Subject: Triple beam balance for schools

Hello,

We supply schools and teaching laboratories and want a triple beam balance of our own. Pupils use it on open benches, often where there is no socket, so it must work without power. We expect to sell 20,000 a year.

It should weigh up to 500 g with nothing loose and read in steps of 0.1 g. Many schools already own hanging weights, which must work on it: a 295 g piece counts as 1000 g and a 147.5 g piece as 500 g. Each hangs by an eye of 1.5 mm wire, 6 mm inside. With two of the larger ones the balance should reach 2500 g.

Tall flasks go on the pan, so nothing may stand above it. The pan should be flat, at least 130 mm across, and stand being wiped with a damp cloth after spills of salt water.

Pupils seldom put things in the middle. If 200 g is moved 40 mm from the centre in any direction, the reading may change by 0.2 g at most. With a 500 g test weight in the centre, each balance should leave you reading right within 0.2 g. The pointer should come to rest within 10 seconds.

Pupils must be able to set zero by hand, by at least half a gram either way. The sliding weights must not come off without tools; lost ones are why most old balances are scrapped.

For our cupboards it may be 520 mm long, 170 mm wide and 170 mm high at most. It should weigh no more than 2 kg, as teachers carry several at once.

Regards,
Purchasing, school equipment

---

**What the readings demand**

Three sliding weights cover 500, 100 and 10 g, which gives 610 g. Two 295 g pieces add 2000 g, so the pan carries up to 2610 g, or 25.6 N. Each hung piece pulls 2.9 N.

A load 40 mm off centre also tries to tilt the pan. At full load that is 25.6 × 40 = 1020 N·mm, which the pan's guide must take without disturbing the reading.

**How long the short arm can be**

The hanging weights fix the ratio: they must hang at 1000/295 = 3.39 times the short arm.

| Short arm | Hanging point | Result |
|---|---|---|
| 80 mm | 271 mm | With a 130 mm pan and 108 mm for pointer, tower and tray end: 80 + 65 + 271 + 108 = 524 mm, too long |
| 50 mm | 169 mm | Short, but friction in the pan's guide reads 64/50 = 1.28 times as much |
| **64 mm** | **216.95 mm** | With a 152 mm pan: 64 + 76 + 217 + 108 = 465 mm |

The pan's edge then ends 12 mm past the fulcrum, before the bars begin at 22.5 mm, so it hides no scale.

**Holding a pan level from below**

A pan hung in a stirrup levels itself, but the stirrup stands over the flask. I put the pan on top and guide it with a parallelogram: beam, pan stem, check rod and fixed post. The rod lies 90 mm below the knife line, inside the pedestal. At 60 mm its force would be 1.5 times as high.

The rod turns on 0.6 mm wire pins. For 200 g set 40 mm off along the beam it carries 200 × 40/90 = 89 gf. At a friction of 0.15 to 0.2, two pins of 1 mm wire would shift the reading by 89 × 0.15 × 0.5 × 2/64 = 0.21 g, up to 0.28 g, which is more than the 0.2 g allowed. The 0.6 mm wire gives 89 × 0.2 × 0.3 × 2/64 = 0.17 g at the higher friction, and 0.18 g with the shim error below. That is for oiled brass on steel; dry, at about 0.35, the eyes could give 0.29 g, so they need a lubricant, which isn't specified yet.

Such wire has only about a fifth of the bending strength of 1 mm wire. A hand's 50 N on the pan's rim puts 50 × 76/90 = 42 N on the rod. Across the 1.5 mm slot that bends a pin with 42 × 1.5/4 = 16 N·mm, or about 750 MPa; hard stainless wire this thin bears well over 1000 MPa. Tests must still show that 200 g, moved 40 mm in every direction, stays within 0.2 g, and that the pins stand a hand pressing on the pan's rim.

The two uprights must also match. Shims under the post's bearings come in 0.02 mm steps, which leaves 0.01 mm: 89 × 0.01/64 = 0.014 g.

**Pivots**

| Pivot | Effect on the reading |
|---|---|
| Ball bearings, 5 mm bore | (2500 + 590) g × 0.0015 × 2.5 mm/64 mm = 0.18 g at the fulcrum alone, before the weight of beam and pan |
| **Knife edges in V bearings** | The edge rolls in the V's root; almost no lever for friction |

The knives are 60° edges at 60 HRC in 120° agate Vs. Each edge lies on the axis of its round shank, so a twist in the hole leaves the arm unchanged. Steel plates limit end play to 0.2 mm each side.

**Three sliding weights**

Mass is range × 64/travel: 500 × 64/127 = 252 g, 100 × 64/147 = 43.5 g and 10 × 64/152 = 4.21 g. The front scale gives 1.52 mm for each 0.1 g.

The 252 g weight reads 0.1 g wrong if it sits 0.1 × 64/252 = 0.025 mm off. Notches left as cast, 0.1 mm out, would give 0.4 g. So the notches are milled from the fulcrum's datum, and a 90° tooth in each heavy weight sinks 0.4 mm into them and centres by gravity.

Both heavy weights hook over their bars. A ledge below allows 0.75 mm of lift against a 2.4 mm lip, and a spring pin in front of the bar stops them rolling off. The light one is a brass clip folded round its bar.

An arm 0.1 mm out gives 500 × 0.1/64 = 0.8 g. Each heavy weight is therefore cast heavy, tried on its own balance against a test weight, and rolled off to be drilled. In the large one, a 4 mm hole in the steel ballast changes the reading by 0.2 g per mm of depth. The hanging studs screw in and out 0.7 mm for the same reason.

**Zero and rest**

A 30 g brass knob moves 2.5 mm each way on its thread: 30 × 2.5/64 = 1.2 g. Steel slugs and 0.5 g shot in the cup under the pan bring zero to the middle of that travel.

An oil dashpot would settle the beam but spill when carried. An aluminium vane between two magnets brakes only while it moves. The magnets stand 6 mm apart and the vane is 0.91 mm thick, so it clears each by 2.5 mm when centred.

**Pieces, materials and processes**

| Piece | Material | Process and what it asks |
|---|---|---|
| Base | aluminium A380 | die cast; 3 mm wall, open below, drafted |
| Beam | aluminium A380 | die cast; notches milled, knife seats reamed in line |
| Post, pan carrier | zinc | die cast; bearing seats cored by slides; 0.65 mm pin holes drilled from both sides |
| Heavy weights | zinc | die cast, drilled to suit; steel ballast in the large one |
| Clip weight | brass C260 | progressive die; tabs cropped to suit each coil |
| Knives | tool steel O1 | milled, hardened, ground |
| Pan, hub | stainless 304 | drawn; turned; welded together |
| Cup, tower | ABS | injection moulded; 2 mm tower wall |
| Covers, vane, magnet carrier | stainless 304, aluminium 5052, steel DC01 | progressive die; one thickness each |
| Check rod | brass C260 | 0.8 mm eyes, no narrower than the sheet is thick, pierced and outline blanked in one stroke |
| Studs | steel C10C | headed, thread rolled, V turned |
| Zero knob | brass C360 | turned |
| Scale strips | PC | cut and marked film |

The agate bearings, disc spring, nuts, screws, spring pins, shot and magnets are bought.

**Assembly**

1. Post into the base, clamped from below by disc spring and nut; then shims, bearings and carrier.
2. Knives, studs, knob, strips, vane and clip onto the beam; beam lowered into place.
3. Carrier bearings, plates and covers; check rod and pins from below.
4. Tower, with magnets inside, slid over the pointer and screwed from below.
5. Cup, slugs, shot and pan; heavy weights rolled onto their bars.
6. Off-centre test and choice of shims while the post's bearings are still open; then its covers.
7. Span test and drilling of the heavy weights; their pins pressed home. Studs set and locked.

**Check against the brief**

| Target | Verdict |
|---|---|
| No power | Met |
| 500 g with nothing loose; 2500 g with hung weights | Met: 610 g and 2610 g |
| Steps of 0.1 g | Met on the scale; about 0.8 mm of pointer movement per 0.1 g is an estimate, to be tested |
| Owned weights fit | Eye met: V at 216.95 mm, 5 mm head passes the 6 mm eye. The buyer must give the pieces' size: there is 44 mm between the studs' centres and 77 mm down to the tray |
| Nothing above the pan | Met: tower top 139.5 mm, pan top 150.5 mm when level |
| Flat pan of 130 mm, wipeable | Met: 152 mm overall, about 145 mm flat; stainless 304 stands salt water that is wiped off |
| 200 g moved 40 mm: 0.2 g | Not shown: 0.18 g along the beam with oiled eyes, but too much above a friction of 0.22; across it, the knives' parallelism needs a tolerance; to be tested in every direction |
| 500 g right within 0.2 g | To be tested; 0.1 mm of drilling depth is 0.02 g |
| At rest in 10 s | To be tested |
| Zero by 0.5 g either way | Met: at least 0.9 g, with shot in 0.5 g steps |
| Sliding weights captive | Met for the heavy two: 0.75 mm of lift under a 2.4 mm lip, and pressed pins. The clip's hold against a pull by hand is to be tested |
| 520 × 170 × 170 mm | Met: 465 × 152 × 153 mm with the pan at its highest |
| 2 kg | Estimated 1.6 kg; to be weighed |
| 20,000 a year | Processes chosen for it |

Weak spots still open:

- The off-centre error grows with the load, since the rod's force does: 0.45 g for 500 g at 40 mm. I must ask the buyer if that will do.
- If dirt raises friction in the notches above about 0.5, the 500 g weight must be nudged home; that friction has to be measured.
- The light base grips the bench with only about 16 N × 0.3 = 4.8 N. Pushing the large weight out of a notch takes an estimated 3 to 4 N, so a pupil may need to steady the base. It needs rubber feet, which aren't in the model yet.
- The bearings are covered but not sealed. Salt water can drip from the pan's rim onto the fulcrum's, and the O1 knives and spring steel end plates rust: the knives must change to a hardened stainless steel such as 440C, the plates to stainless spring steel 301.

design.py (build123d, millimetres) builds the pieces and their assembly, and ends with product, the parts list, where each made piece names the folder of its shop programs. Its other words: bodies: what moves as one, the first standing still; joins: how the copies of a body hold; joints: a tree, each at 0 in the pose drawn; holds_by: the pair that keeps a setting, or hand, or load; rattles: tumbles in a closed room; stops: copies that meet at the end of a range; loops: pins that close a linkage; followers: pushed along until they touch; order: each copy with the way it comes from, and how far; show: about six seconds of the product at work; carries: the load of its use; yearly: how many are made in a year; spec: the ratings, loads, sizes and flows of such a product; turn: leaves its place by turning. Part 1 of 2:

FILE: design.py
"""Triple beam balance: 610 g on the beams, 2610 g with hung weights, read to 0.1 g."""
from math import cos, degrees, radians, sin, tan

from build123d import *


# Linkage. The fulcrum edge stands over the origin.
EDGE_Z, ARM = 110, 64  # height of the knife line, short arm
DROP = 90  # knife line to check rod
SWING = 2.5
DRAFT = 1

# Base
WALL = 3
NOSE_X, NOSE_R, NOSE_LEAN, SIDE_LEAN, SIDE_TAPER = -82, 31.5, 0.135, 0.155, 2  # leans in mm per mm of height
BACK_X, BACK_LEAN = 28.5, 0.115
DECK_Z, STEP_Z, STEP_X, STEP_R = 64.5, 73, -17, 60
CHEEK_Z = 59
CHEEK_FOOT, CHEEK_TOP = ((-64.5, -49.5), (9, -42.5)), ((-63.5, -36), (5, -29.5))
TRAY = [(319, 24), (262, 26.5), (262, 18), (0, 33), (0, -34), (319, -24)]
TRAY_END, TRAY_Z, TRAY_FALL, TRAY_DRAFT = 325, 24.5, 1, 3
DISH = [(15, -1, 27, 18.5), (247, -4.5, 16, 14)]  # x, middle, half width, floor
SEAT_Z, SLOT_X, SLOT_W = 18.5, (254, 294), 8
STEM_HOLE, POST_HOLE, NUT_BOSS = 20, 12.5, 2
KEY_X, KEY_W, KEY_H, KEY_FLANK, KEY_PLAY = (7, 12.5), 3.2, 1.2, 30, 0.06  # two keys on the pedestal lie in the post's flange and aim the vane within 0.7
DISC, DISC_CONE = (25, 12.2, 0.9), 0.2  # DIN 2093 B25 pulls the post down with 850 N, its nut 100 degrees past finger-tight
LABEL, LABEL_T, LABEL_SINK = (63, 29), 0.3, 0.4

# Beam, about the fulcrum edge
HEAD_X, HEAD_Y, HEAD_WALL = (-95, 22.5), 27, 2.5
HEAD_FOOT, HEAD_LOW, HEAD_TOP, RISE_X = -12, 4, 19, (-52, -2)
SOLE = -6  # underside of the long arm
CUP_SLOT = (-57.5, 46, 37)  # middle, length, width
BAR_H, BAR_W, BAR_LEAN, BAR_DRAFT = 12.5, 6.5, 17, 2.7
BARS = {"front": (-20, SOLE), "middle": (0.5, -1.5), "rear": (26.5, 2.5)}  # y and z of the lower back edge
SCALES = {"front": (37, 1.52, 100), "middle": (49, 25.4, 5), "rear": (39.5, 14.7, 10)}  # zero, pitch, divisions
TOOTH_X, NOTCH = {"middle": 13.5, "rear": 4.5}, 1.3  # tooth from the poise's index, depth of the 90 degree notches
NICK_X, NICK_D = 26, 2.6  # across the top of the front bar
BRIDGE_X, BRIDGE_TOP = (200.5, 205), 16.5
STUD_X, STUD_Y, STUD_Z = 209, 22, -3
STUD_ARM = ARM * 1000 / 295  # to the studs' V: the standard attachment weights of 295 and 147.5 g count as 1000 and 500 g
STUD_D, STUD_HEAD, STUD_NECK, STUD_COLLAR, STUD_L, STUD_SLOT = 6.4, 5, 3.6, 5.5, 13.5, (0.8, 1.5)
STUD_THREAD, STUD_PITCH, STUD_IN = 3, 0.5, 4.5  # the stud is set 0.7 either way
POINTER_Z, POINTER_W, POINTER_H, SCOOP_X, INDEX_X = 7, 10, 12, 247, 265.5
TIP_X, TIP_W, TIP_H = (260, 281), 5.5, 10
VANE_SCREWS = (264, 272)
STRIP_X, STRIP_W, STRIP_T, STRIP_UP = (30.5, 197), 9, 0.5, 1.2
TICK_W, TICK_DEEP = 0.3, 0.3

# Pivots
KNIFE_ROD, KNIFE_D, KNIFE_GRIP, KNIFE_ANGLE, KNIFE_RAKE = 6.35, 5.5, 0.03, 60, 8  # the shank is ground h6 and its seat reamed H7
KNIFE_Y, SHOULDER_Y, BLADE_Y, KNIFE_BOSS, SPOT_D = (19, 38.8), 26.5, 30, 7, 7.5
AGATE, AGATE_V, AGATE_ANGLE, AGATE_CROWN = (10, 5, 5), 1.5, 120, 20
SHIM_T = 0.38  # under the post's bearings; picked in steps of 0.02 at the corner-load test, before the post's covers go on, until post and carrier have the same DROP
FORK_W, FORK_Y, FORK_H, FORK_SLOT = 18.9, (31, 39.5), 29, 6.5
POST_TOP, CARRIER_TOP = 7, 8.5  # forks above the knife line
PLATE, PLATE_T = (15, 18), 0.46
YOKE_T, YOKE_TOP = 6, -17
TAIL_D, TAIL_SLOT, TAIL_END = 8, 1.5, 5
PIN_D, PIN_HOLE, PIN_EYE, PIN_TIP = 0.6, 0.65, 0.8, 7.5  # the check rod's brass eyes roll on thin, hard wire
PIN_RUNS = [(11.7, 180, (TAIL_END + PIN_D / 2) / 2), (7.4, 35, 1.5), (0, -70, 1.5), (1.5, 0, 0)]  # a straight, then a bend's angle and radius
POST_THREAD, POST_SHANK, FLANGE_D = 12, 19, 27
COLLAR_D, COLLAR_Z = 22, -38.5
ROD_W, ROD_T = 6, 0.76

# Bearing cover, from the fork's top
COVER_W, COVER_T, COVER_R, COVER_SIDE, COVER_H, COVER_LIP = 20, 0.46, 0.46, 25.5, 30.5, 2.8
DIMPLE_Z, DIMPLE_D, DIMPLE_H = -25.3, 1.2, 0.8  # punched into the fork's hole once the cover is on

# Pan group, about the load edge
PAN_D, PAN_RIM, PAN_Z = 152, 8, 40.5
PAN_T = 1.21
PAN_R = 2.4  # two thicknesses
CUP_D, CUP_NECK, CUP_Z, CUP_CONE, CUP_FLOOR = 52, 20, 28, (1, 15), 3
LUG_X, LUG_W, LUG_H = (5.8, 9.3), 4, 2  # key the cup while the pan is screwed on or off
WASHER = (15, 5.3, 1)  # ISO 7093 M5: under 10 MPa on the cup's floor at 1.5 N m
HUB_D, HUB_BORE, HUB_THREAD, HUB_PITCH, HUB_IN = 50.8, 43.6, 48, 1.5, 7.5
SLUG_D, SLUG_T, SLUG_Z, SLUGS = 41, 0.91, 14, 3  # they counter the long arm
SHOT_D, SHOT = 5, 16  # 0.5 g each, added or taken out until zero lies at the middle of the knob's travel

# Zero knob and its drag spring
KNOB_D, KNOB_L, KNOB_Z, KNOB_TRAVEL = 15, 16.5, -3.5, 2.5
KNOB_THREAD, KNOB_PITCH, KNOB_BOSS, KNOB_NECK, KNOB_FLARE = 8, 1, 9.5, 5, 6.4
KNOB_TIP, KNOB_CONE = 3.2, 2  # passes under the unbent leaf and lifts it over the flare
LEAF, LEAF_T, LEAF_SPAN, LEAF_PRESS = (3, 32), 0.38, 26, 0.5

# Poises, about the lower back edge of their bars. Each weighs its range x ARM / its travel.
# The heavy two are cast over weight in Zamak 5 (6.7 g/cm3) and painted. Each is tried with a test mass on its own finished balance, rolled off and drilled
# until it reads true, which takes up the error of that beam's ARM; only then is its keeper pin pushed home
PLAY, ROOF_GAP, WAY_DRAFT, LIP_Z, LIFT = 0.4, 0.1, 0.6, 10.1, 0.75
TOOTH_ANGLE, TOOTH_IN = 90, 0.4  # as steep as its notch, the tooth draws the poise home against the drag of its heel
LEDGE_Y, HEEL_SLOPE = {"middle": -1.6, "rear": -26}, 6
KEEPER_Y, BIG_KEEPER, SMALL_KEEPER = -8, (18, 1.5, 2, 16), (0, 2.2, 1.5, 8)  # ISO 8752 pins in front of the bars: x, top, diameter, length
BIG_L, BIG_TOP, BIG_BLOCK = 41, 20.5, ((-18, 16), (-27, -6.5))
BALLAST, BALLAST_Z, BIG_TRIM = (30, 25.4, 17.462), -25.5, (10, 4.2)  # steel fills what is too thick to cast; the trim hole takes up 3 g either way of the casting's scatter
SPAN_HOLE, SPAN_X = (4, 5), -9.5  # in the ballast, open from below; 0.5 deeper reads 0.1 g more in 500, and its depth takes up 0.12 of ARM either way
SMALL_L, SMALL_TOP, SMALL_BACK, SMALL_FOOT = 20.5, 17, 10, (-11, -8, -15)
SMALL_CORE, SMALL_TRIM, SMALL_TRIM_AT = -0.3, (3.5, 8), (5, 3)  # the trim hole sets the span; its depth gives 0.5 g either way
CLIP_L, CLIP_T, CLIP_R, CLIP_GAP, CLIP_LIPS = 16.6, 0.76, 0.65, 1.2, (4.4, 3.4)
WINGS, WING_H, TONGUE, TONGUE_BEND = (5.6, 2.7), 6.8, (14, 3), 6
TABS, TAB_Y = (4.2, 2), (-5.1, 0.4)  # under the bar; cropped to suit each coil, from nothing to twice this long, so that the clip weighs true

# Tower and damper
MOUTH_X, TOWER_WALL, TOWER_FLOOR = 266.5, 2, 2
TOWER_LOW = [(SEAT_Z, 20.3, 312), (90.5, 13.6, 301.5)]  # z, half width at the mouth, back corner
TOWER_HIGH = [(85, 9.5, 300.5), (139.5, 8.3, 297)]
STOP_X, SHELF_T = 278, 2.2
TOWER_SCREW_X, TOWER_SCREW_Y, CLINCH_HOLE = 285, 12.5, 4.2
ZERO_PLATE, ZERO_T, ZERO_LINE = (7.5, 37.5), 0.46, (4, 0.6)
VANE_T, VANE_X, VANE_JOG = 0.91, (260.5, 275.5), (-1, 45)
VANE_LEG = [(260.5, -50), (271.5, -52), (263, -87), (277, -90.5), (289, -44), (275.5, -40)]
KEEP_T, KEEP_GAP, KEEP_X, KEEP_Z = 1.21, 12, (267.3, 296), (SEAT_Z + TOWER_FLOOR + 0.6, 87)
KEEP_FLANGE = (17.5, 11.6)  # half width below and above
FOOT_L, FOOT_Y, FOOT_Z, FOOT_RELIEF = 12, 17, SEAT_Z + TOWER_FLOOR + 0.3, 4  # the magnet carrier's feet
MAGNET_D, MAGNET_T, MAGNET_AT = 15, 3, (279, 46)

UP = (Align.CENTER, Align.CENTER, Align.MIN)
STUD_V = STUD_ARM - STUD_X
BALLAST_Y = sum(BIG_BLOCK[0]) / 2
LEAF_X = HEAD_X[0] + KNOB_BOSS + 0.1
LEDGE_Z = KNOB_Z + KNOB_NECK / 2 - LEAF_PRESS + LEAF_T
FLARE_AT = LEAF_X + LEAF[0] - HEAD_X[0] + 2 * KNOB_TRAVEL
KNOB_END = FLARE_AT + 0.4 + KNOB_CONE
VANE_Y = TIP_W / 2 + 0.2 + VANE_T * 1.5
TIP_TOP = POINTER_Z + TIP_H / 2
TOWER_SCREWS = [(TOWER_SCREW_X, y) for y in (-TOWER_SCREW_Y, TOWER_SCREW_Y)]
RELIEF_X = TOWER_SCREW_X - FOOT_L / 2 - 2
ZERO_LINE_X = (ZERO_LINE[0] - ZERO_PLATE[0]) / 2 + 1
PIN_AT = Location((0, 0, -DROP), (90, 0, 0))


def turned(points):
    """A solid of revolution about z from (radius, z) corners."""
    with BuildPart() as part:
        with BuildSketch(Plane.XZ):
            Polygon(*points, align=None)
        revolve(axis=Axis.Z)
    return part.part


def drilled(d, depth):
    """A blind hole up from z = 0, with the drill's point."""
    return turned([(0, 0), (d / 2, 0), (d / 2, depth), (0, depth + 0.3 * d)])


def block(x, y, z, taper=0):
    """A block between limits, drafted from z[0] toward z[1]."""
    with BuildPart() as part:
        with BuildSketch(Plane.XY.offset(z[0])):
            with Locations((sum(x) / 2, sum(y) / 2)):
                Rectangle(abs(x[1] - x[0]), abs(y[1] - y[0]))
        extrude(amount=z[1] - z[0], taper=taper)
    return part.part


def outline(points, radius=0):
    """A polygon that faces +z, with rounded corners."""
    with BuildSketch() as sketch:
        Polygon(*points, align=None)
        if radius:
            fillet(sketch.vertices(), radius)
    return sketch.sketch


def folded(points, t, r):
    """The section of sheet t thick along a centre line, bent at inside radius r."""
    with BuildSketch() as sketch:
        with BuildLine():
            FilletPolyline(*points, radius=r + t / 2)
        trace(line_width=t)
    return sketch.sketch


def pedestal_plan(z, wall):
    x, r, back, a = NOSE_X + NOSE_LEAN * z, NOSE_R - SIDE_LEAN * z - wall, BACK_X - BACK_LEAN * z - wall, radians(SIDE_TAPER)
    x0, y0 = x + r * sin(a), r * cos(a)
    y1 = y0 - (back - x0) * tan(a)
    with BuildSketch(Plane.XY.offset(z)) as plan:
        with BuildLine():
            Polyline((x0, -y0), (back, -y1), (back, y1), (x0, y0))
            ThreePointArc((x0, y0), (x - r, 0), (x0, -y0))
        make_face()
    return plan.sketch


def cheek_plan(z, wall):
    left, right = (Vector(a) + (Vector(b) - Vector(a)) * z / CHEEK_Z for a, b in zip(CHEEK_FOOT, CHEEK_TOP))
    way = Vector(CHEEK_FOOT[1]) - Vector(CHEEK_FOOT[0])
    right = left + way * (right.X - left.X) / way.X
    front = [left + (-15, 24), left, right, right + (7.5, 15)]
    with BuildSketch(Plane.XY.offset(z)) as plan:
        Polygon(*front, *[(p.X, -p.Y) for p in reversed(front)], align=None)
        if wall:
            offset(amount=-wall, kind=Kind.INTERSECTION)
    return plan.sketch


def base_form(wall):
    """The outside of the base, or with a wall the room under it."""
    edge = 1 if wall else 1.8
    with BuildPart() as pedestal:
        loft([pedestal_plan(0, wall), pedestal_plan(STEP_Z - wall, wall)], ruled=True)
        with BuildPart(Plane.XY.offset(DECK_Z - wall), mode=Mode.SUBTRACT):
            with Locations((-70, 0)):
                Box(140, 80, 20, align=UP)
            with Locations((STEP_X + STEP_R, 0)):
                Cone(STEP_R - wall, STEP_R - wall - 2, 20, align=UP, mode=Mode.SUBTRACT)
        fillet([e for e in pedestal.edges() if e.bounding_box().max.Z > 1 and (e.center().X > BACK_X / 2 or e.bounding_box().min.Z > 1)], edge * 0.7)
    with BuildPart() as cheeks:
        loft([cheek_plan(0, wall), cheek_plan(CHEEK_Z - wall, wall)], ruled=True)
        fillet([e for e in cheeks.edges() if e.center().Z > 1], edge)
    with BuildPart() as tray:
        with BuildSketch() as plan:
            with BuildLine():
                Polyline(*TRAY)
                ThreePointArc(TRAY[-1], (TRAY_END, 0), TRAY[0])
            make_face()
            if wall:
                offset(amount=-wall, kind=Kind.INTERSECTION)
            fillet(plan.vertices(), 4 - wall / 2)
        extrude(amount=TRAY_Z, taper=TRAY_DRAFT)
        split(bisect_by=Plane((0, 0, TRAY_Z - wall - 0.01), z_dir=(tan(radians(TRAY_FALL)), 0, 1)), keep=Keep.BOTTOM)
        fillet(tray.faces().sort_by(Axis.Z)[-1].edges(), edge * 0.7)
        for k, (x, y, half, floor) in enumerate(DISH):
            rim = TRAY_Z - x * tan(radians(TRAY_FALL))
            with BuildSketch(Plane((x + wall, y, floor - wall), x_dir=(0, 1, 0), z_dir=(1, 0, -0.1 * k))) as vee:
                Polygon((0, 0), (2 * half, 2 * (rim - floor)), (-2 * half, 2 * (rim - floor)), align=None)
                fillet(vee.vertices().sort_by(Axis.Y)[0], 12 + wall)
        loft(ruled=True, mode=Mode.SUBTRACT)
    with BuildPart() as form:
        add(pedestal.part)
        add(cheeks.part)
        fillet([e for e in form.edges() if e.center().Z > 1 and all(p.solid().is_inside(e @ 0.5, 1e-3) for p in (pedestal, cheeks))], 1.5)
        add(tray.part)
    return form.part


def base_room():
    with BuildPart() as room:
        add(base_form(WALL))
        with Locations((0, 0, STEP_Z - WALL - NUT_BOSS)):
            Cone(DISC[0] / 2 + 0.2, DISC[0] / 2 + 0.4, NUT_BOSS + 1, align=UP, mode=Mode.SUBTRACT)  # seat of the post nut
        add(block((MOUTH_X, TRAY_END), (-FOOT_Y, FOOT_Y), (SEAT_Z - WALL, TRAY_Z), -10), mode=Mode.SUBTRACT)
    return room.part


def make_base():
    with BuildPart() as base:
        add(base_form(0))
        add(base_room(), mode=Mode.SUBTRACT)
        half = TOWER_LOW[0][1] + 0.3
        add(block((MOUTH_X - 0.5, TRAY_END + 5), (-half, half), (SEAT_Z, TRAY_Z), -3), mode=Mode.SUBTRACT)
        with BuildSketch(Plane.XY.offset(SEAT_Z - WALL - 1)):
            with Locations((sum(SLOT_X) / 2, 0)):
                SlotOverall(SLOT_X[1] - SLOT_X[0], SLOT_W)
            with Locations(*TOWER_SCREWS):
                Circle(1.85)  # wide enough to centre the magnets on the vane
        extrude(amount=8, taper=-2, mode=Mode.SUBTRACT)
        for x, z, d in ((-ARM, DECK_Z, STEM_HOLE), (0, STEP_Z, POST_HOLE)):
            with Locations((x, 0, z - WALL - NUT_BOSS - 1)):
                Cone(d / 2, d / 2 + 0.35, 7, align=UP, mode=Mode.SUBTRACT)
        for side in (1, -1):
            add(block([side * x for x in KEY_X], (-KEY_W / 2, KEY_W / 2), (STEP_Z, STEP_Z + KEY_H), KEY_FLANK))
        with BuildSketch(label_plane()):  # the label's recess runs out upward, for draft
            RectangleRounded(LABEL[0] + 1, LABEL[1] + 1, 1.2)
        with BuildSketch(label_plane().offset(LABEL_SINK + 0.1)), Locations((0, 0.9)):
            RectangleRounded(LABEL[0] + 2, LABEL[1] + 4, 1.5)
        loft(mode=Mode.SUBTRACT)
    return base.part


def label_plane():
    (a, b), top = map(Vector, CHEEK_FOOT), Vector(*CHEEK_TOP[0], CHEEK_Z)
    normal = (b - a).cross(top - a).normalized()
    return Plane(a + (b - a) * 0.485 + (top - a) * 0.68, x_dir=b - a, z_dir=normal).offset(-LABEL_SINK)


def make_label():
    with BuildPart() as label:
        with BuildSketch():
            RectangleRounded(*LABEL, 1)
        extrude(amount=LABEL_T)
    return label.part


def fork_recesses(top, way):
    """What is cored from outside into the +y fork: knife slot, bearing seat, plate seat, two pockets and the dimple's hole. way: 1 where the V opens upward."""
    back = AGATE_V - AGATE[2] - SHIM_T * (way > 0) + 0.02
    floor = back if way > 0 else -KNIFE_ROD / 2 - 0.6
    plate_y = FORK_Y[1] - PLATE_T - 0.04
    with BuildPart() as steel:
        with BuildSketch(Plane.XZ.offset(-FORK_Y[0] + 0.5)):
            with Locations((0, floor)):
                Rectangle(FORK_SLOT, top + 1 - floor, align=(Align.CENTER, Align.MIN))
        extrude(amount=-10, taper=-DRAFT)
        with BuildSketch(Plane.XZ.offset(-plate_y + AGATE[1] + 0.2)):
            with Locations((0, way * (back + AGATE_V + 0.3) / 2)):
                Rectangle(AGATE[0] + 0.15, AGATE_V + 0.3 - back)
        extrude(amount=-7, taper=-0.5)
        add(block((-PLATE[0] / 2 - 0.15, PLATE[0] / 2 + 0.15), (plate_y, FORK_Y[1] + 1), (top - PLATE[1] - 0.2, top + 1)))
        with BuildSketch(Plane.XZ.offset(-FORK_Y[0] - 3)):
            with Locations(*[(x, floor - 2.5) for x in (-4.6, 4.6)]):
                RectangleRounded(4, floor - 5 - top + FORK_H, 1, align=(Align.CENTER, Align.MAX))
        extrude(amount=-7, taper=-3)
        with Locations(Location((0, FORK_Y[1] - 1.2, top + DIMPLE_Z), (-90, 0, 0))):
            Cone(DIMPLE_D / 2 + DIMPLE_H, DIMPLE_D / 2 + DIMPLE_H + 0.15, 2.2, align=UP)
    return steel.part


def yoke(top, way, root):
    """Two forks on a web that runs down to root, with the slotted tail that takes the check rod."""
    with BuildPart() as part:
        with BuildSketch(Plane.YZ):
            with Locations((sum(FORK_Y) / 2, top - FORK_H / 2)):
                RectangleRounded(FORK_Y[1] - FORK_Y[0], FORK_H, 1)
        extrude(amount=FORK_W / 2, both=True, taper=DRAFT)
        ends = part.faces().filter_by(Axis.X)
        fillet(ends.edges(), 0.7)
        add(fork_recesses(top, way), mode=Mode.SUBTRACT)
        mirror(about=Plane.XZ)
        half = [(root[0], root[1]), (root[0] + 3, YOKE_TOP - 8), (FORK_Y[0] + 5, top - FORK_H + 0.5), (FORK_Y[0] + 5, YOKE_TOP + 5), (FORK_Y[0] - 1, YOKE_TOP + 5), (FORK_Y[0] - 3, YOKE_TOP - 1)]
        with BuildSketch(Plane.YZ):
            add(outline(half + [(-y, z) for y, z in reversed(half)], 1.5))
        extrude(amount=YOKE_T / 2, both=True, taper=2)
        end = -DROP - TAIL_END
        add(turned([(0, end), (TAIL_D / 2 - 0.6, end + 0.05), (TAIL_D / 2, end + 0.7), (TAIL_D / 2, root[1] + 1), (0, root[1] + 1)]))
        with BuildSketch(Plane.YZ):
            with Locations((0, end)):
                SlotOverall(2 * (TAIL_END + ROD_W / 2 + 2), TAIL_SLOT, rotation=90)
        extrude(amount=TAIL_D, both=True, taper=-2, mode=Mode.SUBTRACT)
    return part.part


def post_casting(stock=0):
    seat, r = STEP_Z - EDGE_Z, POST_THREAD / 2 + stock
    with BuildPart() as post:
        add(yoke(POST_TOP, 1, (9, seat + 2)))
        add(turned([(0, seat - POST_SHANK - 1.5), (TAIL_D / 2 - 0.2, seat - POST_SHANK - 1.5), (r, seat - POST_SHANK), (r, seat - 2 * stock), (FLANGE_D / 2, seat - stock / 2),
                    (FLANGE_D / 2, seat + 2.5), (FLANGE_D / 2 - 1, seat + 3.3), (0, seat + 3.8)]))
        with BuildSketch(Plane.YZ.offset(2.5), Plane.YZ.offset(2.5).rotated((0, 0, 180)).offset(5)):  # flutes that core the shank
            with Locations((0, seat - 2.5 - POST_SHANK / 2)):
                SlotOverall(POST_SHANK + 2, 3, rotation=90)
        extrude(amount=5, taper=-5, mode=Mode.SUBTRACT)
        with BuildSketch(*[Plane.YZ.rotated((0, 0, a)).offset(KEY_X[0] - 0.3) for a in (0, 180)]):  # grooves for the pedestal's keys
            with Locations((0, seat - 1)):
                Trapezoid(KEY_W + KEY_PLAY + 2 * tan(radians(KEY_FLANK)), KEY_H + 1.2, 90 - KEY_FLANK, align=(Align.CENTER, Align.MIN))
        extrude(amount=FLANGE_D / 2, mode=Mode.SUBTRACT)
    return post.part


def make_post():
    with BuildPart() as post:
        add(post_casting())
        with Locations(PIN_AT):
            Hole(PIN_HOLE / 2, TAIL_D)
    return post.part


def cup_core():
    return turned([(0, YOKE_TOP + 1), (1.9, YOKE_TOP + 1), (1.4, YOKE_TOP - 12), (0, YOKE_TOP - 12)])

def carrier_casting():
    with BuildPart() as carrier:
        add(yoke(CARRIER_TOP, -1, (3, YOKE_TOP - 14)))
        add(turned([(0, YOKE_TOP), (CUP_NECK / 2, YOKE_TOP), (CUP_NECK / 2, YOKE_TOP - 3), (5.2, YOKE_TOP - 4), (5.2, YOKE_TOP - 13), (3, YOKE_TOP - 17), (0, YOKE_TOP - 17)]))
        add(turned([(0, COLLAR_Z + 1.6), (COLLAR_D / 2, COLLAR_Z + 1.1), (COLLAR_D / 2, COLLAR_Z - 1.1), (0, COLLAR_Z - 1.6)]))
        add(cup_core(), mode=Mode.SUBTRACT)
        with BuildSketch(*[Plane.YZ.rotated((0, 0, a)).offset(LUG_X[0] - 0.2) for a in (0, 180)]):
            with Locations((0, YOKE_TOP)):
                Rectangle(LUG_W + 0.2, 10)
        extrude(amount=CUP_NECK / 2, taper=-2, mode=Mode.SUBTRACT)
    return carrier.part

def make_carrier():
    with BuildPart() as carrier:
        add(carrier_casting())
        with Locations(PIN_AT):
            Hole(PIN_HOLE / 2, TAIL_D)
        with Locations((0, 0, YOKE_TOP)):
            Hole(2.5, 12)
            Hole(2.1, 15)
    return carrier.part


def make_agate():
    """Its back is crowned, so that it rocks until the knife bears along the whole V."""
    wide, x, low = AGATE_V * tan(radians(AGATE_ANGLE / 2)), AGATE[0] / 2, AGATE_V - AGATE[2]
    with BuildPart() as agate:
        with BuildSketch(Plane.XZ):
            Polygon((-x, low), (x, low), (x, AGATE_V), (wide, AGATE_V), (0, 0), (-wide, AGATE_V), (-x, AGATE_V), align=None)
        extrude(amount=AGATE[1] / 2, both=True)
        with BuildSketch(Plane.YZ), Locations((0, low + AGATE_CROWN)):
            Circle(AGATE_CROWN)
        extrude(amount=AGATE[0], both=True, mode=Mode.INTERSECT)
    return agate.part


def make_shim():
    with BuildPart() as shim:
        with BuildSketch():
            RectangleRounded(*AGATE[:2], 0.5)
        extrude(amount=SHIM_T)
    return shim.part


def make_knife():
    """Its edge looks down and lies on the shank's axis, y, so a twist in the hole leaves the arm as it is. It is pressed in by its collar,
    up to the shoulder; the end is raked so that only the edge's point meets the friction plate."""
    flank = tan(radians(KNIFE_ANGLE / 2))
    with BuildPart() as knife:
        with BuildSketch(Plane.XZ.offset(-KNIFE_Y[0])):
            Circle((KNIFE_D + KNIFE_GRIP) / 2)
        extrude(amount=KNIFE_Y[0] - SHOULDER_Y)
        chamfer(knife.edges().sort_by(Axis.Y)[0], 0.3)
        with BuildSketch(Plane.XZ.offset(-SHOULDER_Y)):
            Circle(KNIFE_ROD / 2)
        extrude(amount=SHOULDER_Y - KNIFE_Y[1] - 1)
        with BuildSketch(Plane.XZ.offset(-BLADE_Y)):
            Polygon((0, 0), (-8 * flank, 8), (-8, -4), (8, -4), (8 * flank, 8), align=None)
        extrude(amount=BLADE_Y - KNIFE_Y[1] - 1, mode=Mode.SUBTRACT)
        split(bisect_by=Plane((0, KNIFE_Y[1], 0), z_dir=(0, 1, tan(radians(KNIFE_RAKE)))), keep=Keep.BOTTOM)
    return knife.part


def make_friction_plate():
    with BuildPart() as plate:
        with BuildSketch():
            RectangleRounded(*PLATE, 1)
        extrude(amount=PLATE_T)
    return plate.part


def cover_lines():
    """Centre lines of the cover's channel, and of its top."""
    t, side, deep = COVER_T, (COVER_W - COVER_T) / 2, FORK_Y[1] - FORK_Y[0] + 1.5 * COVER_T + 0.05
    return [(COVER_LIP - side, deep), (-side, deep), (-side, t / 2), (side, t / 2), (side, deep), (side - COVER_LIP, deep)], [(t / 2, -2), (t / 2, t / 2), (deep, t / 2)]


def cover_blank():
    """Its face's outside lies on y = 0 and looks to -y; the fork's top is z = 0."""
    t, (channel, top) = COVER_T, cover_lines()
    flat = COVER_W / 2 - t - COVER_R
    with BuildPart() as cover:
        with BuildSketch(Plane.XY.offset(-COVER_R)):
            add(folded(channel, t, COVER_R))
        extrude(amount=COVER_R - COVER_SIDE)
        with BuildSketch(Plane.YZ):
            add(folded(top, t, COVER_R))
        extrude(amount=flat, both=True)
        with BuildSketch(Plane.XZ):
            with BuildLine():
                arc = ThreePointArc((-flat, -COVER_SIDE), (0, -COVER_H), (flat, -COVER_SIDE))
                Line(arc @ 1, arc @ 0)
            make_face()
        extrude(amount=-t)
    return cover.part


def make_cover():
    with BuildPart() as cover:
        add(cover_blank())
        for y, mode in ((COVER_T, Mode.ADD), (0, Mode.SUBTRACT)):
            with Locations(Location((0, y, DIMPLE_Z), (-90, 0, 0))):
                Cone(DIMPLE_D / 2 + DIMPLE_H, DIMPLE_D / 2, DIMPLE_H, align=UP, mode=mode)
    return cover.part


def make_check_rod():
    with BuildPart() as rod:
        with BuildSketch():
            with Locations((-ARM / 2, 0)):
                SlotCenterToCenter(ARM, ROD_W)
            with Locations((0, 0), (-ARM, 0)):
                Circle(PIN_EYE / 2, mode=Mode.SUBTRACT)
        extrude(amount=ROD_T / 2, both=True)
    return rod.part


def make_check_pin():
    """A hairpin, pushed in by hand along x: one leg is the pivot, the other springs under the tail's end and snaps up behind it."""
    with BuildPart() as pin:
        with BuildLine() as wire:
            at, heading = Vector(PIN_TIP, 0), Vector(-1, 0)
            for straight, angle, radius in PIN_RUNS:
                if straight:
                    at = Line(at, at + heading * straight) @ 1
                if angle:
                    arc = JernArc(at, heading, radius, angle)
                    at, heading = arc @ 1, arc % 1
        with BuildSketch(Plane.YZ.offset(PIN_TIP)):
            Circle(PIN_D / 2)
        sweep(path=wire.line)
    return pin.part


def head_form(wall):
    """The outside of the beam's head, or with a wall the room under it."""
    with BuildPart() as head:
        add(block((HEAD_X[0] + wall, HEAD_X[1] - wall), (wall - HEAD_Y, HEAD_Y - wall), (HEAD_FOOT, HEAD_TOP + 1), 1.5 * DRAFT if wall else DRAFT))
        with BuildSketch(Plane.XZ):
            with BuildLine():
                low, top = HEAD_LOW - wall, HEAD_TOP - wall
                Polyline((RISE_X[0], low), (-100, low), (-100, 30), (30, 30), (30, top), (RISE_X[1], top))
                TangentArc((RISE_X[1], top), (RISE_X[0], low), tangent=(-1, 0))
            make_face()
        extrude(amount=30, both=True, mode=Mode.SUBTRACT)
        fillet([e for e in head.edges() if e.center().Z > HEAD_FOOT + 1], 1.2)
    return head.part


def head_room():
    with BuildPart() as room:
        add(head_form(HEAD_WALL))
        with BuildPart(mode=Mode.SUBTRACT):  # bosses of knives and knob, and the well of the drag spring
            for x in (0, -ARM):
                add(block((x - KNIFE_BOSS, x + KNIFE_BOSS), (KNIFE_Y[0], HEAD_Y), (SOLE, HEAD_TOP), -1.5))
            add(block((LEAF_X - 2, LEAF_X + LEAF[0] + 2), (LEAF_SPAN / 2, HEAD_Y), (LEDGE_Z - 3, HEAD_LOW), -1.5))
            add(block((LEAF_X - 0.15, LEAF_X + LEAF[0] + 0.15), (0, LEAF[1] / 2 + 0.2), (LEDGE_Z, LEDGE_Z - 4), -3), mode=Mode.SUBTRACT)
            mirror(about=Plane.XZ)
            add(block((HEAD_X[0], HEAD_X[0] + KNOB_BOSS - 0.25), (-6.5, 6.5), (KNOB_Z - 6.5, HEAD_LOW), -1.5))  # its face backs the leaf when the knob's flare stops on it
    return room.part


def face_y(z):
    """The leaning front of a bar, z above its lower back edge."""
    return z * tan(radians(BAR_LEAN)) - BAR_W


def back_y(z):
    return -z * tan(radians(BAR_DRAFT))


def under_beam():
    """All that lies below the beam's lower edge."""
    with BuildPart() as under:
        with BuildSketch(Plane.XZ):
            Polygon((-150, HEAD_FOOT), (-150, -60), (340, -60), (340, SOLE), (-5, SOLE), (-12, HEAD_FOOT), align=None)
        extrude(amount=80, both=True)
    return under.part


def pointer_core():
    return block((BRIDGE_X[1] + 3, SCOOP_X - 2), (-2.3, 2.3), (POINTER_Z - POINTER_H / 2, POINTER_Z + 3.5), 3)


def pointer():
    def bar(points, high):
        with BuildPart() as part:
            with BuildSketch(Plane.XY.offset(POINTER_Z)):
                Polygon(*points, align=None)
            extrude(amount=high / 2, both=True, taper=1.5 * DRAFT)
        return part.part

    x, w, tip = BRIDGE_X[1] - 2, POINTER_W / 2, TIP_W / 2
    with BuildPart() as arm:
        add(bar([(x, -w), (INDEX_X, -w), (INDEX_X, 0), (x, 0)], POINTER_H))
        with BuildSketch(Plane.XZ.shift_origin((0, 0, POINTER_Z))):
            with BuildLine():
                Polyline((INDEX_X + 1, 1.3), (INDEX_X + 1, 8), (SCOOP_X - 3, 8))
                TangentArc((INDEX_X + 1, 1.3), (SCOOP_X - 3, 8), tangent=(-1, 0))
            make_face()
            mirror(about=Plane.XZ)
        extrude(amount=10, both=True, mode=Mode.SUBTRACT)
        add(bar([(x, -tip), (TIP_X[0], -tip), (TIP_X[0], w), (x, w)], POINTER_H))
        add(bar([(x, -tip), (TIP_X[1], -tip), (TIP_X[1], tip), (x, tip)], TIP_H))
        with BuildSketch(Plane.YZ.offset(INDEX_X - 0.2).shift_origin((INDEX_X - 0.2, -w, POINTER_Z))):
            Polygon((0.2, -0.5), (0.2, 0.5), (-0.4, 0), align=None)  # index line
        extrude(amount=-10)
        add(pointer_core(), mode=Mode.SUBTRACT)
    return arm.part


def gusset(x, out, y, top):
    # Gives the lower die draft where a bar meets a wall
    with BuildPart() as part:
        with BuildSketch(Plane.XZ.offset(-y[1])):
            Polygon((x + 0.5 * out, top), (x + 0.2 * out, SOLE), (x - 1.5 * out, SOLE), (x - 1.5 * out, top), align=None)
        extrude(amount=y[1] - y[0])
    return part.part


def beam_casting(stock=0):
    with BuildPart() as beam:
        add(head_form(0))
        add(head_room(), mode=Mode.SUBTRACT)
        with BuildSketch(Plane.XY.offset(HEAD_LOW - HEAD_WALL - 0.5)):
            with Locations((CUP_SLOT[0], 0)):
                SlotOverall(*CUP_SLOT[1:])
        extrude(amount=HEAD_TOP, taper=-2, mode=Mode.SUBTRACT)
        add(under_beam(), mode=Mode.SUBTRACT)
        with BuildPart() as lugs:
            add(block((HEAD_X[1] - 7, HEAD_X[1] - 0.2), (HEAD_Y - 2, HEAD_Y + 2), (SOLE, SOLE + BAR_H), 3))
            add(block((-ARM - KNIFE_BOSS, KNIFE_BOSS - ARM), (KNIFE_Y[0], SHOULDER_Y), (HEAD_LOW - 2, KNIFE_BOSS - 0.5), 3))  # over the load knife
            fillet([e for e in lugs.edges() if e.center().Z > HEAD_LOW - 1 or SOLE + 1 < e.center().Z < 1], 1.2)
            mirror(about=Plane.XZ)
        with BuildPart() as bridge:
            add(block(BRIDGE_X, (-HEAD_Y, HEAD_Y), (SOLE, BRIDGE_TOP), DRAFT))
            fillet(bridge.faces().sort_by(Axis.Z)[-1].edges(), 0.8)
        with BuildPart() as bosses:
            with BuildSketch(Plane.XY.offset(SOLE)):
                with Locations((BRIDGE_X[1] - 2.5, STUD_Y), (BRIDGE_X[1] - 2.5, -STUD_Y)):
                    RectangleRounded(STUD_X - BRIDGE_X[1] + 2.5 + 0.05, 2 * (HEAD_Y - STUD_Y), 1.2, align=(Align.MIN, Align.CENTER))
            feet = bosses.pending_faces[:]
            extrude(amount=9.5, taper=DRAFT)
            extrude(feet, amount=-3.5, taper=DRAFT)
        for name, (y, z) in BARS.items():
            high = BAR_H + stock * (name in TOOTH_X)
            with BuildSketch(Plane.YZ.offset(HEAD_X[1] - 1)):
                with Locations((y, z)):
                    Polygon((0, 0), (back_y(high), high), (face_y(high), high), (-BAR_W, 0), align=None)
            extrude(amount=BRIDGE_X[0] - HEAD_X[1] + 2)
            if z > SOLE:
                add([gusset(x, out, (y - BAR_W, y), z) for x, out in ((HEAD_X[1], 1), (BRIDGE_X[0], -1))])
        with BuildSketch(Plane.XZ.offset(-BARS["front"][0])), Locations((NICK_X, SOLE + BAR_H + 0.2)):
            Circle(NICK_D / 2)
        extrude(amount=BAR_W, mode=Mode.SUBTRACT)
        add(pointer())
        add(gusset(BRIDGE_X[1], 1, (-POINTER_W / 2 - 0.5, POINTER_W / 2 + 0.5), POINTER_Z))
    return beam.part


def notches(name):
    zero, pitch, count = SCALES[name]
    return [zero + TOOTH_X[name] + k * pitch for k in range(count + 1)]


def make_beam():
    with BuildPart() as beam:
        add(beam_casting())
        for name in TOOTH_X:
            y, z = BARS[name]
            with BuildSketch(Plane.XZ.offset(-y - 1)):
                with Locations(*[(x, z + BAR_H) for x in notches(name)]):
                    RegularPolygon(NOTCH, 4)
            extrude(amount=BAR_W, mode=Mode.SUBTRACT)
        with Locations(*[Location((x, side * SHOULDER_Y, 0), (-90 * side, 0, 0)) for x in (0, -ARM) for side in (1, -1)]):
            Hole(KNIFE_D / 2, SHOULDER_Y)
            Cylinder(SPOT_D / 2, 1, align=UP, mode=Mode.SUBTRACT)
        with Locations(Location((HEAD_X[0], 0, KNOB_Z), (0, -90, 0))):
            Hole(KNOB_THREAD / 2, KNOB_BOSS + 1)
        with Locations(*[Location((STUD_X, y, STUD_Z), (0, 90, 0)) for y in (STUD_Y, -STUD_Y)]):
            Hole(STUD_THREAD / 2, STUD_IN + 1.5)
            Hole((STUD_THREAD - STUD_PITCH) / 2, STUD_IN + 2.5)
        with Locations(*[(x, 0, TIP_TOP) for x in VANE_SCREWS]):
            Hole(1, 5.5)
            Hole(0.8, 7)
    return beam.part


def ticks(name):
    """(x, length) of each line, from the strip's upper edge."""
    zero, pitch, count = SCALES[name]  # on the notched bars a line stands for each figure
    return [(zero + k * pitch, 4 if name != "front" or k % 5 == 0 else 2.8) for k in range(count + 1)]


def make_strip(name):
    with BuildPart() as strip:
        add(block(STRIP_X, (0, STRIP_W), (0, STRIP_T)))
        with BuildSketch(Plane.XY.offset(STRIP_T)):
            for long in {long for _, long in ticks(name)}:
                with Locations(*[(x, STRIP_W - 0.3) for x, own in ticks(name) if own == long]):
                    Rectangle(TICK_W, long, align=(Align.CENTER, Align.MAX))
        extrude(amount=-TICK_DEEP, mode=Mode.SUBTRACT)
    return strip.part


def make_front_strip():
    return make_strip("front")


def make_middle_strip():
    return make_strip("middle")


def make_rear_strip():
    return make_strip("rear")


def stud_profile(shank, neck):
    """Shank, collar, a 90 degree V down to the radius neck, and the head."""
    r, head = STUD_D / 2, STUD_HEAD / 2
    vee = [(r, STUD_V - r + STUD_NECK / 2), (neck, STUD_V - neck + STUD_NECK / 2), (head, STUD_V + head - STUD_NECK / 2)]
    return [(0, -STUD_IN), (shank - 0.3, -STUD_IN), (shank, 0.5 - STUD_IN), (shank, STUD_COLLAR), (r - 0.3, STUD_COLLAR), (r, STUD_COLLAR + 0.3), *vee, (head, STUD_L - 1.3), (head - 0.8, STUD_L), (0, STUD_L)]


def make_stud():
    """Along z from the boss's face. The V centres a weight's eye; the stud is turned by its slot against a test weight, then locked by its nut."""
    with BuildPart() as stud:
        add(turned(stud_profile(STUD_THREAD / 2, STUD_NECK / 2)))
        with Locations((0, 0, STUD_L - STUD_SLOT[1])):
            Box(STUD_D, STUD_SLOT[0], 2, align=UP, mode=Mode.SUBTRACT)
    return stud.part


def knob_profile():
    r, thread, neck, flare = KNOB_D / 2, KNOB_THREAD / 2, KNOB_NECK / 2, KNOB_FLARE / 2
    return [(0, KNOB_END), (KNOB_TIP / 2, KNOB_END), (flare, KNOB_END - KNOB_CONE), (flare, FLARE_AT), (neck, FLARE_AT), (neck, KNOB_BOSS - 0.2), (thread - 0.7, KNOB_BOSS - 0.2), (thread, KNOB_BOSS - 0.9),
            (thread, 1.6), (thread - 0.7, 1.6), (thread - 0.7, 0), (r - 0.5, 0), (r, -0.5), (r, 0.5 - KNOB_L), (r - 0.5, -KNOB_L), (0, -KNOB_L)]


def make_knob():
    return turned(knob_profile())


def make_leaf():
    with BuildPart() as leaf:
        with BuildSketch():
            RectangleRounded(*LEAF, 0.5)
        extrude(amount=LEAF_T)
    return leaf.part


def bar_way(name):
    """The passage of a poise for its bar, drafted both ways from the tooth. A ledge under the bar stops the poise before its lip can clear. The ledge falls away
    toward the heel, so that a poise which is pushed low down rears on its far end and draws the tooth out, and cannot wedge."""
    roof, floor, flank = BAR_H + ROOF_GAP, BIG_BLOCK[1][1], tan(radians(TOOTH_ANGLE / 2))
    with BuildPart() as way:
        with BuildSketch(Plane.YZ.offset(TOOTH_X[name])):
            Polygon((PLAY + back_y(floor), floor), (PLAY + back_y(roof), roof), (face_y(roof) - PLAY, roof), (face_y(LIP_Z) - PLAY, LIP_Z), (-25, LIP_Z), (-25, floor), align=None)
        extrude(amount=BIG_L, both=True, taper=-WAY_DRAFT)
        with BuildSketch(Plane.YZ.offset(TOOTH_X[name]), mode=Mode.PRIVATE) as ledge:
            Polygon((LEDGE_Y[name], -LIFT), (LEDGE_Y[name] - 2, floor - 2), (3, floor - 2), (3, -LIFT), align=None)
        for along, slope in ((-1, HEEL_SLOPE), (1, 2)):
            extrude(ledge.sketch, BIG_L + 1, dir=(along, 0, -tan(radians(slope))), mode=Mode.SUBTRACT)
        with BuildSketch(Plane.XZ), Locations((TOOTH_X[name], BAR_H)):
            tip, root = NOTCH - TOOTH_IN * flank, NOTCH + flank
            Polygon((tip, -TOOTH_IN), (root, 1), (-root, 1), (-tip, -TOOTH_IN), align=None)
        extrude(amount=6, both=True, mode=Mode.SUBTRACT)
    return way.part


def poise(name, section, length, top, front, mark):
    with BuildPart() as part:
        with BuildSketch(Plane.YZ):
            add(outline(section, 0.8))
        extrude(amount=length / 2, both=True, taper=0.6)
        fillet(part.faces().filter_by(Axis.X).edges(), 0.4)
        with BuildSketch(Plane.XZ.offset(-front - 0.5)):
            Polygon((0, LIP_Z + 0.2), (mark / 2, top - 0.8), (-mark / 2, top - 0.8), align=None)  # index
        extrude(amount=0.8)
        add(bar_way(name), mode=Mode.SUBTRACT)
    return part.part


def small_pocket():
    return block((2.8 - SMALL_L / 2, SMALL_L / 2 - 2.8), (1.7, 6.7), (SMALL_FOOT[2] - 1, SMALL_CORE), 2.5)  # cores the back from below


def ballast_pocket():
    x, y, top = BALLAST[0] / 2 + 0.3, BALLAST[1] / 2 + 0.15, BALLAST_Z + BALLAST[2]
    return block((-x, x), (BALLAST_Y - y, BALLAST_Y + y), (top, BIG_BLOCK[1][0] - 1), -1.5)


def big_poise_casting():
    (y0, y1), (z0, z1) = BIG_BLOCK
    section = [(-8, LIP_Z - 2), (-8, BIG_TOP), (4, BIG_TOP), (7.5, z1 + 2), (y1, z1), (y1, z0), (y0, z0), (y0, z1 + 1.5), (-8, z1 + 1.5)]
    return poise("middle", section, BIG_L, BIG_TOP, -8, 6.5) - ballast_pocket()


def big_poise_blank():
    x, _, d, _ = BIG_KEEPER
    low, high = BIG_BLOCK[1]
    with BuildPart() as part:
        add(big_poise_casting())
        with Locations((x, KEEPER_Y, low)):
            Hole(d / 2, high - low + 1)
    return part.part


def make_big_poise():
    with BuildPart() as part:
        add(big_poise_blank())
        with BuildSketch(Plane.XZ.offset(-BALLAST_Y)), Locations((BALLAST[0] / 2, BALLAST_Z)):  # lugs staked round both ends of the ballast
            Polygon((-1, 0), (-1, -0.6), (1, -1.2), (1, 1), (0, 1), (0, 0), align=None)
            mirror(about=Plane.YZ)
        extrude(amount=4, both=True)
    return part.part


def make_ballast():
    with BuildPart() as ballast:
        Box(*BALLAST, align=UP)
        add(drilled(*BIG_TRIM), mode=Mode.SUBTRACT)
        with Locations((SPAN_X, 0)):
            add(drilled(*SPAN_HOLE), mode=Mode.SUBTRACT)
    return ballast.part


def small_poise_casting():
    y0, z0, heel = SMALL_FOOT
    section = [(-6, 0), (-6, SMALL_TOP), (2, SMALL_TOP), (4.5, 9), (SMALL_BACK, 4), (SMALL_BACK, heel), (-1, heel), (-3, z0), (y0, z0), (y0, 0)]
    return poise("rear", section, SMALL_L, SMALL_TOP, -6, 5.5) - small_pocket()


def make_small_poise():
    with BuildPart() as part:
        add(small_poise_casting())
        x, _, d, long = SMALL_KEEPER
        with Locations((x, KEEPER_Y, SMALL_FOOT[1])):
            Hole(d / 2, long)
        with Locations(Location((SMALL_L / 2, *SMALL_TRIM_AT), (0, -90, 0))):
            add(drilled(*SMALL_TRIM), mode=Mode.SUBTRACT)
    return part.part


def clip_line():
    """Centre line of the clip's section: upper lip, top, back, bottom, lower lip."""
    t, a = CLIP_T, radians(BAR_LEAN)
    top, bottom, back, off = BAR_H + t / 2, -0.25 - t / 2, CLIP_GAP + t / 2, (STRIP_T + 0.03 + t / 2) / cos(a)
    high, low, up = Vector(face_y(top) - off, top), Vector(face_y(bottom) - off, bottom), Vector(sin(a), cos(a))
    return [high - up * CLIP_LIPS[0], high, Vector(back, top), Vector(back, bottom), low, low + up * CLIP_LIPS[1]]

def clip_form(line):
    t, mid, lip = CLIP_T, BAR_H / 2 - 0.125, (line[1] - line[0]).normalized()
    long, wide = TONGUE
    with BuildPart() as clip:
        with BuildSketch(Plane.YZ):
            add(folded(line, t, CLIP_R))
        extrude(amount=CLIP_L / 2, both=True)
        with BuildSketch(Plane((0, line[0].X, line[0].Y), x_dir=(1, 0, 0), z_dir=(0, -lip.Y, lip.X))):
            Polygon((-1, 0), (0, -1.2), (1, 0), align=None)  # index point
        extrude(amount=t / 2, both=True)
        add(block((-CLIP_L / 2 - WINGS[0], CLIP_L / 2 + WINGS[1]), (CLIP_GAP, CLIP_GAP + t), (mid - WING_H / 2, mid + WING_H / 2)))
        add(block((-CLIP_L / 2 - TABS[0], CLIP_L / 2 + TABS[1]), TAB_Y, (line[3].Y - t / 2, line[3].Y + t / 2)))  # trim tabs
        add(block((-long / 2, long / 2 + 0.05), (0, 3), (mid - wide / 2 - 0.05, mid + wide / 2 + 0.05)), mode=Mode.SUBTRACT)
        with BuildSketch(Plane.XY.offset(mid)):  # drag tongue, bent to press on the bar's back with about 4 N
            y, a = CLIP_GAP + t / 2, radians(TONGUE_BEND)
            add(folded([(-long / 2 - 1, y), (-long / 2 + 0.1, y), (-long / 2 + long * cos(a), y - long * sin(a))], t, CLIP_R))
        extrude(amount=wide / 2, both=True)
    return clip.part


def make_clip():
    return clip_form(clip_line())

def vane_line():
    """Centre line of the vane's section: flange, web, joggle, blade."""
    top, (z, angle) = TIP_TOP + VANE_T / 2, VANE_JOG
    return [(-TIP_W / 2, top), (VANE_Y, top), (VANE_Y, z), (0, z - VANE_Y / tan(radians(angle))), (0, -10)]


def make_vane():
    line = vane_line()
    with BuildPart() as vane:
        with BuildSketch(Plane.YZ.offset(VANE_X[0])):
            add(folded(line, VANE_T, VANE_T))
        extrude(amount=VANE_X[1] - VANE_X[0])
        with BuildSketch(Plane.XZ) as blade:
            Polygon((VANE_X[0], line[-1][1]), *VANE_LEG, (VANE_X[1], line[-1][1]), align=None)
            fillet([v for v in blade.vertices() if v.Y < line[-1][1] - 1], 0.6)
        extrude(amount=VANE_T / 2, both=True)
        with Locations(*[(x, 0, TIP_TOP) for x in VANE_SCREWS]):
            Hole(1.1, 2)
    return vane.part


def tower_form(rows, wall, foot=0):
    """One storey of the tower, or with a wall its room. Its top falls toward the back, for draft."""
    with BuildPart() as storey:
        for z, half, back in rows:
            with BuildSketch(Plane.XY.offset(z)):
                with BuildLine():
                    y0, y1, x = half - wall, half - wall - (back - MOUTH_X) * tan(radians(1.5)), back - wall
                    Polyline((x, y1), (MOUTH_X, y0), (MOUTH_X, -y0), (x, -y1))
                    ThreePointArc((x, -y1), (x + half / 6, 0), (x, y1))
                make_face()
        loft(ruled=True)
        split(bisect_by=Plane((MOUTH_X, 0, rows[1][0] - wall - 0.01), z_dir=(tan(radians(DRAFT)), 0, 1)), keep=Keep.BOTTOM)
        if foot:
            split(bisect_by=Plane((MOUTH_X, 0, foot), z_dir=(-tan(radians(0.6)), 0, 1)), keep=Keep.TOP)
        fillet([e for e in storey.edges() if e.center().X > MOUTH_X + 1 and e.center().Z > rows[0][0] + 10], 0.6 if wall else 1.5)
    return storey.part


def tower_room():
    a = radians(SWING)
    stops = ((EDGE_Z - TIP_X[1] * sin(a) + (TIP_TOP - TIP_H) * cos(a), -SHELF_T, 10), (EDGE_Z + TIP_X[1] * sin(a) + TIP_TOP * cos(a), 5, 0.7))
    with BuildPart() as room:
        add(tower_form(TOWER_LOW, TOWER_WALL, SEAT_Z + TOWER_FLOOR))
        add(tower_form(TOWER_HIGH, TOWER_WALL))
        with BuildSketch(Plane.YZ.offset(STOP_X)):  # shelf and rib that stop the pointer
            for z, high, half in stops:
                with Locations((0, z + high / 2)):
                    Rectangle(2 * half, abs(high) - 0.06)
        extrude(amount=30, taper=-0.6, mode=Mode.SUBTRACT)
        for x, y in TOWER_SCREWS:  # flat pads under the magnet carrier's feet
            add(block((x - 3.5, TRAY_END), (y - 3.5, y + 3.5), (SEAT_Z, FOOT_Z)), mode=Mode.SUBTRACT)
        with BuildSketch(Plane.XY.offset(SEAT_Z)):  # way for the vane
            with Locations((MOUTH_X, 0)):
                Polygon((0, -SLOT_W / 2 - 0.5), (22, -SLOT_W / 2), (22, SLOT_W / 2), (0, SLOT_W / 2 + 0.5), align=None)
        extrude(amount=TOWER_FLOOR + 1)
    return room.part


def zero_plane():
    (z0, y0, _), (z1, y1, _) = TOWER_HIGH
    lean, z = (y0 - y1) / (z1 - z0), EDGE_Z + POINTER_Z
    return Plane((MOUTH_X, lean * (z - z0) - y0 + 0.7, z), x_dir=(1, -tan(radians(DRAFT)), 0), z_dir=(-tan(radians(DRAFT)), -1, lean))


def zero_recess():
    with BuildPart() as recess:
        with BuildSketch(zero_plane()):
            RectangleRounded(2 * ZERO_PLATE[0] + 2.5, ZERO_PLATE[1] + 2.5, 1)
        extrude(amount=1.5)
    return recess.part


def make_tower():
    with BuildPart() as tower:
        add(tower_form(TOWER_LOW, 0))
        add(tower_form(TOWER_HIGH, 0))
        add(tower_room(), mode=Mode.SUBTRACT)
        add(zero_recess(), mode=Mode.SUBTRACT)
        with Locations(*[(x, y, SEAT_Z) for x, y in TOWER_SCREWS]):
            Hole(1.7, 3)
    return tower.part


def make_zero_plate():
    with BuildPart() as plate:
        with BuildSketch():
            RectangleRounded(*ZERO_PLATE, 0.5)
        extrude(amount=ZERO_T)
        with Locations((ZERO_LINE_X, 0, ZERO_T - 0.2)):
            Box(*ZERO_LINE, 1, align=UP, mode=Mode.SUBTRACT)
    return plate.part


def keeper_lines():
    """Centre lines of the magnet carrier's U with its flanges, and of a foot."""
    t = KEEP_T
    x0, x1, y, foot = KEEP_X[0] + t / 2, KEEP_X[1] - t / 2, (KEEP_GAP + t) / 2, FOOT_Z + t / 2
    return [(x0, -KEEP_FLANGE[0]), (x0, -y), (x1, -y), (x1, y), (x0, y), (x0, KEEP_FLANGE[0])], [(y, foot + FOOT_RELIEF), (y, foot), (FOOT_Y, foot)]


def make_keeper():
    """The steel U that carries the magnets and closes their field; its feet clamp the tower's floor beside both walls."""
    t, (z0, z1), (channel, foot) = KEEP_T, KEEP_Z, keeper_lines()
    with BuildPart() as keeper:
        with BuildSketch(Plane.XY.offset(z0)):
            add(folded(channel, t, t))
        extrude(amount=z1 - z0)
        with BuildSketch(Plane.YZ):
            Polygon((-KEEP_FLANGE[0], z0), (KEEP_FLANGE[0], z0), (KEEP_FLANGE[1], z1), (-KEEP_FLANGE[1], z1), align=None)
        extrude(amount=KEEP_X[1], mode=Mode.INTERSECT)
        add(block((RELIEF_X, KEEP_X[1]), (-10, 10), (z0, FOOT_Z + FOOT_RELIEF)), mode=Mode.SUBTRACT)
        with BuildSketch(Plane.YZ.offset(TOWER_SCREW_X)):
            add(folded(foot, t, t))
            mirror(about=Plane.YZ)
        extrude(amount=FOOT_L / 2, both=True)
        with Locations(*[(x, y, FOOT_Z) for x, y in TOWER_SCREWS]):
            Hole(CLINCH_HOLE / 2, 2 * t)
    return keeper.part


def cup_profile(bore):
    r, neck, (z0, z1) = CUP_D / 2, CUP_NECK / 2, CUP_CONE
    floor = YOKE_TOP + CUP_FLOOR
    return [(2.75, YOKE_TOP), (neck - 0.3, YOKE_TOP), (neck, z0), (r - 0.25, z1), (r, CUP_Z), *bore, (SLUG_D / 2 + 1.5, SLUG_Z + 0.8), (SLUG_D / 2 + 0.7, SLUG_Z), (SLUG_D / 2 - 1.5, SLUG_Z),
            (SLUG_D / 2 - 1.6, SLUG_Z - 2.5), (neck - 1.9, z0 + 1.2), (neck - 2.2, floor), (2.75, floor)]


def cup_form(bore):
    with BuildPart() as cup:
        add(turned(cup_profile(bore)))
        for side in (1, -1):
            add(block([side * x for x in LUG_X], (-LUG_W / 2, LUG_W / 2), (YOKE_TOP, YOKE_TOP - LUG_H), 2))
    return cup.part


def make_cup():
    r, core = HUB_THREAD / 2, (HUB_THREAD - HUB_PITCH) / 2
    return cup_form([(r, CUP_Z), (r, CUP_Z - HUB_IN - 1), (core, CUP_Z - HUB_IN - 1), (core, SLUG_Z + 2.3)])


def hub_profile():
    r, top, end = HUB_THREAD / 2, PAN_Z - PAN_T, CUP_Z - HUB_IN
    return [(HUB_BORE / 2, end), (r - 1, end), (r, end + 1), (r, CUP_Z - 2.5), (r - 1, CUP_Z - 2.5), (r - 1, CUP_Z), (HUB_D / 2, CUP_Z), (HUB_D / 2, top), (HUB_BORE / 2, top)]


def make_hub():
    return turned(hub_profile())


def make_pan():
    with BuildPart() as pan:
        with BuildSketch(Plane.XZ):
            r, z = (PAN_D - PAN_T) / 2, PAN_Z - PAN_T / 2
            add(folded([(0, z), (r, z), (r, PAN_Z - PAN_RIM)], PAN_T, PAN_R))
        revolve(axis=Axis.Z)
    return pan.part


def make_slug():
    with BuildPart() as slug:
        Cylinder(SLUG_D / 2, SLUG_T, align=UP)
    return slug.part


def make_screw(d, length, head_d, head_h):
    """ISO 7045 pan head screw."""
    with BuildPart() as screw:
        Cylinder(head_d / 2, head_h, align=UP)
        fillet(screw.edges().sort_by(Axis.Z)[-1], head_h * 0.55)
        with Locations((0, 0, -length)):
            Cylinder(d / 2, length, align=UP)
        with Locations((0, 0, head_h)):
            Box(head_d * 0.5, d * 0.2, head_h, mode=Mode.SUBTRACT)
            Box(d * 0.2, head_d * 0.5, head_h, mode=Mode.SUBTRACT)
    return screw.part


def make_nut(d, across, high):
    with BuildPart() as nut:
        with BuildSketch():
            RegularPolygon(across / 2, 6, major_radius=False)
            Circle(d / 2, mode=Mode.SUBTRACT)
        extrude(amount=high)
    return nut.part
